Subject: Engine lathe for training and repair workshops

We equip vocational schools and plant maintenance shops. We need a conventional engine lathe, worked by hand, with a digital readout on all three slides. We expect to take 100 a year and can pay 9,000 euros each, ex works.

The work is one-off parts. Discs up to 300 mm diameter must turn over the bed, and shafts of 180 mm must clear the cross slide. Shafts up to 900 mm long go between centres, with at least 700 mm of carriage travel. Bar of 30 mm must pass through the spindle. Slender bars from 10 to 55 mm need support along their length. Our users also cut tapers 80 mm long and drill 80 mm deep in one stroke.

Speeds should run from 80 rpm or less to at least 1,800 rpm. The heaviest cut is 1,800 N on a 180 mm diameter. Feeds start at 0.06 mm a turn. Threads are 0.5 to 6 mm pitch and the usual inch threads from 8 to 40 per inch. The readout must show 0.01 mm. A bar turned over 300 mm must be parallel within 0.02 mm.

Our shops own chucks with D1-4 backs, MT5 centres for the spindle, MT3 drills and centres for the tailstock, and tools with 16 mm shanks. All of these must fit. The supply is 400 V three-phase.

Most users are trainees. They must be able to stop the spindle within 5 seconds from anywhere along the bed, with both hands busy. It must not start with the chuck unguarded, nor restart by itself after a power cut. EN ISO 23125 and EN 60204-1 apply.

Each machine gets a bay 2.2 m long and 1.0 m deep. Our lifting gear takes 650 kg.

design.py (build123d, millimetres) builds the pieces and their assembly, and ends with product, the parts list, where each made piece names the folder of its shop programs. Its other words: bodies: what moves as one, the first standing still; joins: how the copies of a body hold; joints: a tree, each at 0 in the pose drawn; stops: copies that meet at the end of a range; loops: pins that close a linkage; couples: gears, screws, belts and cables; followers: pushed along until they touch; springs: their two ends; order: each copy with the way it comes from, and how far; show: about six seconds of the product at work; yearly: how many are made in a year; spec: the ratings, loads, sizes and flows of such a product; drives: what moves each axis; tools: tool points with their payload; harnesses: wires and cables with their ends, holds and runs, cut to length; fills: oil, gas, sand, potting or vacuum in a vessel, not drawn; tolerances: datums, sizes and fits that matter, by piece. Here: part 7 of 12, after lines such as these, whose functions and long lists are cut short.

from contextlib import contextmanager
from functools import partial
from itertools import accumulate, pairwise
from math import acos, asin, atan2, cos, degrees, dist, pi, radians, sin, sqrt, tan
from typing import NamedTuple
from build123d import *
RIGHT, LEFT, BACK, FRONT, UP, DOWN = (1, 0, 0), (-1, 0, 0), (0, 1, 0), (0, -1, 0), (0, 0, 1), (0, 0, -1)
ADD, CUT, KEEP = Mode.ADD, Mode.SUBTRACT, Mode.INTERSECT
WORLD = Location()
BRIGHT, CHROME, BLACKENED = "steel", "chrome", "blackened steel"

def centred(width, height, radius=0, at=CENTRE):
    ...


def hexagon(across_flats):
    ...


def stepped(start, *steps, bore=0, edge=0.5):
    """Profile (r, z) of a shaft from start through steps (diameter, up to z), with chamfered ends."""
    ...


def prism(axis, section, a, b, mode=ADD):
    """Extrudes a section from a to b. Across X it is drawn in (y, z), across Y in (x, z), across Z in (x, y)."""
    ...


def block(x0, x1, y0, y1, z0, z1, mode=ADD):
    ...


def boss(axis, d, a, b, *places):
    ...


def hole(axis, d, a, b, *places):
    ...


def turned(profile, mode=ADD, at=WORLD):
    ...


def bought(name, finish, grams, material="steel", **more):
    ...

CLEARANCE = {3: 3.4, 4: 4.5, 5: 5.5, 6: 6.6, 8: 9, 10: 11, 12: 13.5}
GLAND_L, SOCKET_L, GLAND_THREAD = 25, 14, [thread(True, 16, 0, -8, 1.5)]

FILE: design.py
def panel_socket():
    with BuildPart() as part:
        turned(stepped(-8, (16, 0), (14, SOCKET_L)))
        prism("Z", hexagon(19), 0, 4)
    return part.part


@bought("panel socket M12 8-pin with leads, 30 V 2 A", CHROME, 20, "brass", threads=GLAND_THREAD)
def make_scale_socket():
    return panel_socket()


@bought("panel plug M12 power 3-pin with leads, 63 V 12 A", CHROME, 20, "brass", threads=GLAND_THREAD)
def make_supply_socket():
    return panel_socket()


P_CLIP_EYE = (11, 2.5)


@bought("P-clip 5, hole 4.5", "black plastic", 1, "PA6")
def make_p_clip():
    with BuildPart() as part:
        block(0, P_CLIP_EYE[0], -4.5, 4.5, -1, 0)
        boss("Z", 9, -1, 0)
        boss("Y", 7, -4.5, 4.5, P_CLIP_EYE)
        hole("Y", 5, -4.5, 4.5, P_CLIP_EYE)
        hole("Z", CLEARANCE[4], -1, 0)
    return part.part


@bought("self-adhesive cable tie mount 25", "grey plastic", 2, "PA6")
def make_tie_mount():
    with BuildPart() as part:
        prism("Z", centred(25, 25, 3), 0, 1.5)
        block(-5, 5, -4, 4, 0, 5.5)
        block(-2.6, 2.6, -4, 4, 1.5, 3.8, CUT)
    return part.part


# ======== Fitting: each call places copies and writes their step of the order

PLACES, GLANDS, BODIES, JOINS, ORDER = {}, {}, {"frame": []}, [], []
JOINTS, LOOPS, COUPLES, FOLLOWERS, SPRINGS, HARNESSES = [], [], [], [], [], []
BENCH = {"origin": WORLD, "body": "frame", "steps": ORDER}


@contextmanager
def fitting(**changes):
    """Sets the origin that places count from, and the body that copies go on."""
    before = dict(BENCH)
    BENCH.update(changes)
    yield
    BENCH.update(before)


def point_of(place):
    return tuple((BENCH["origin"] * place).position)


def toward(way, place=WORLD):
    return tuple((place * Pos(way)).position - place.position)


def outward(place):
    return toward(UP, place)


def inward(place):
    return toward(DOWN, place)


def scaled(way, length):
    return tuple(Vector(way) * length)


def step(copies, way=UP, travel=80, path=None, **more):
    move = {"path": [toward(leg, BENCH["origin"]) for leg in path]} if path else {"from": toward(way, BENCH["origin"]), "travel": travel}
    BENCH["steps"].append({"put": copies, **(move if BENCH["steps"] and "in_place" not in more else {}), **more})


@contextmanager
def group(name, way=UP, travel=80, body=None, **more):
    """Built aside, then put in as one."""
    steps = []
    with fitting(steps=steps, body=body or BENCH["body"]):
        yield
    ORDER.append({"group": name, "steps": steps})
    step(["@" + name], way, travel, **more)


def last(piece):
    return f"{piece}-{len(PLACES[piece])}"


def copy_of(piece, place, body=None, join=()):
    """join: its kind, then the copies that it is joined to."""
    PLACES.setdefault(piece, []).append(BENCH["origin"] * place)
    BODIES.setdefault(body or BENCH["body"], []).append(last(piece))
    JOINS.extend([last(piece), other, join[0]] for other in join[1:])
    return last(piece)


def put(piece, place=WORLD, way=None, travel=80, body=None, join=(), **more):
    """It comes from that way, or else down its own z axis."""
    step([copy_of(piece, place, body, join)], way or outward(place), travel, **more)
    return last(piece)
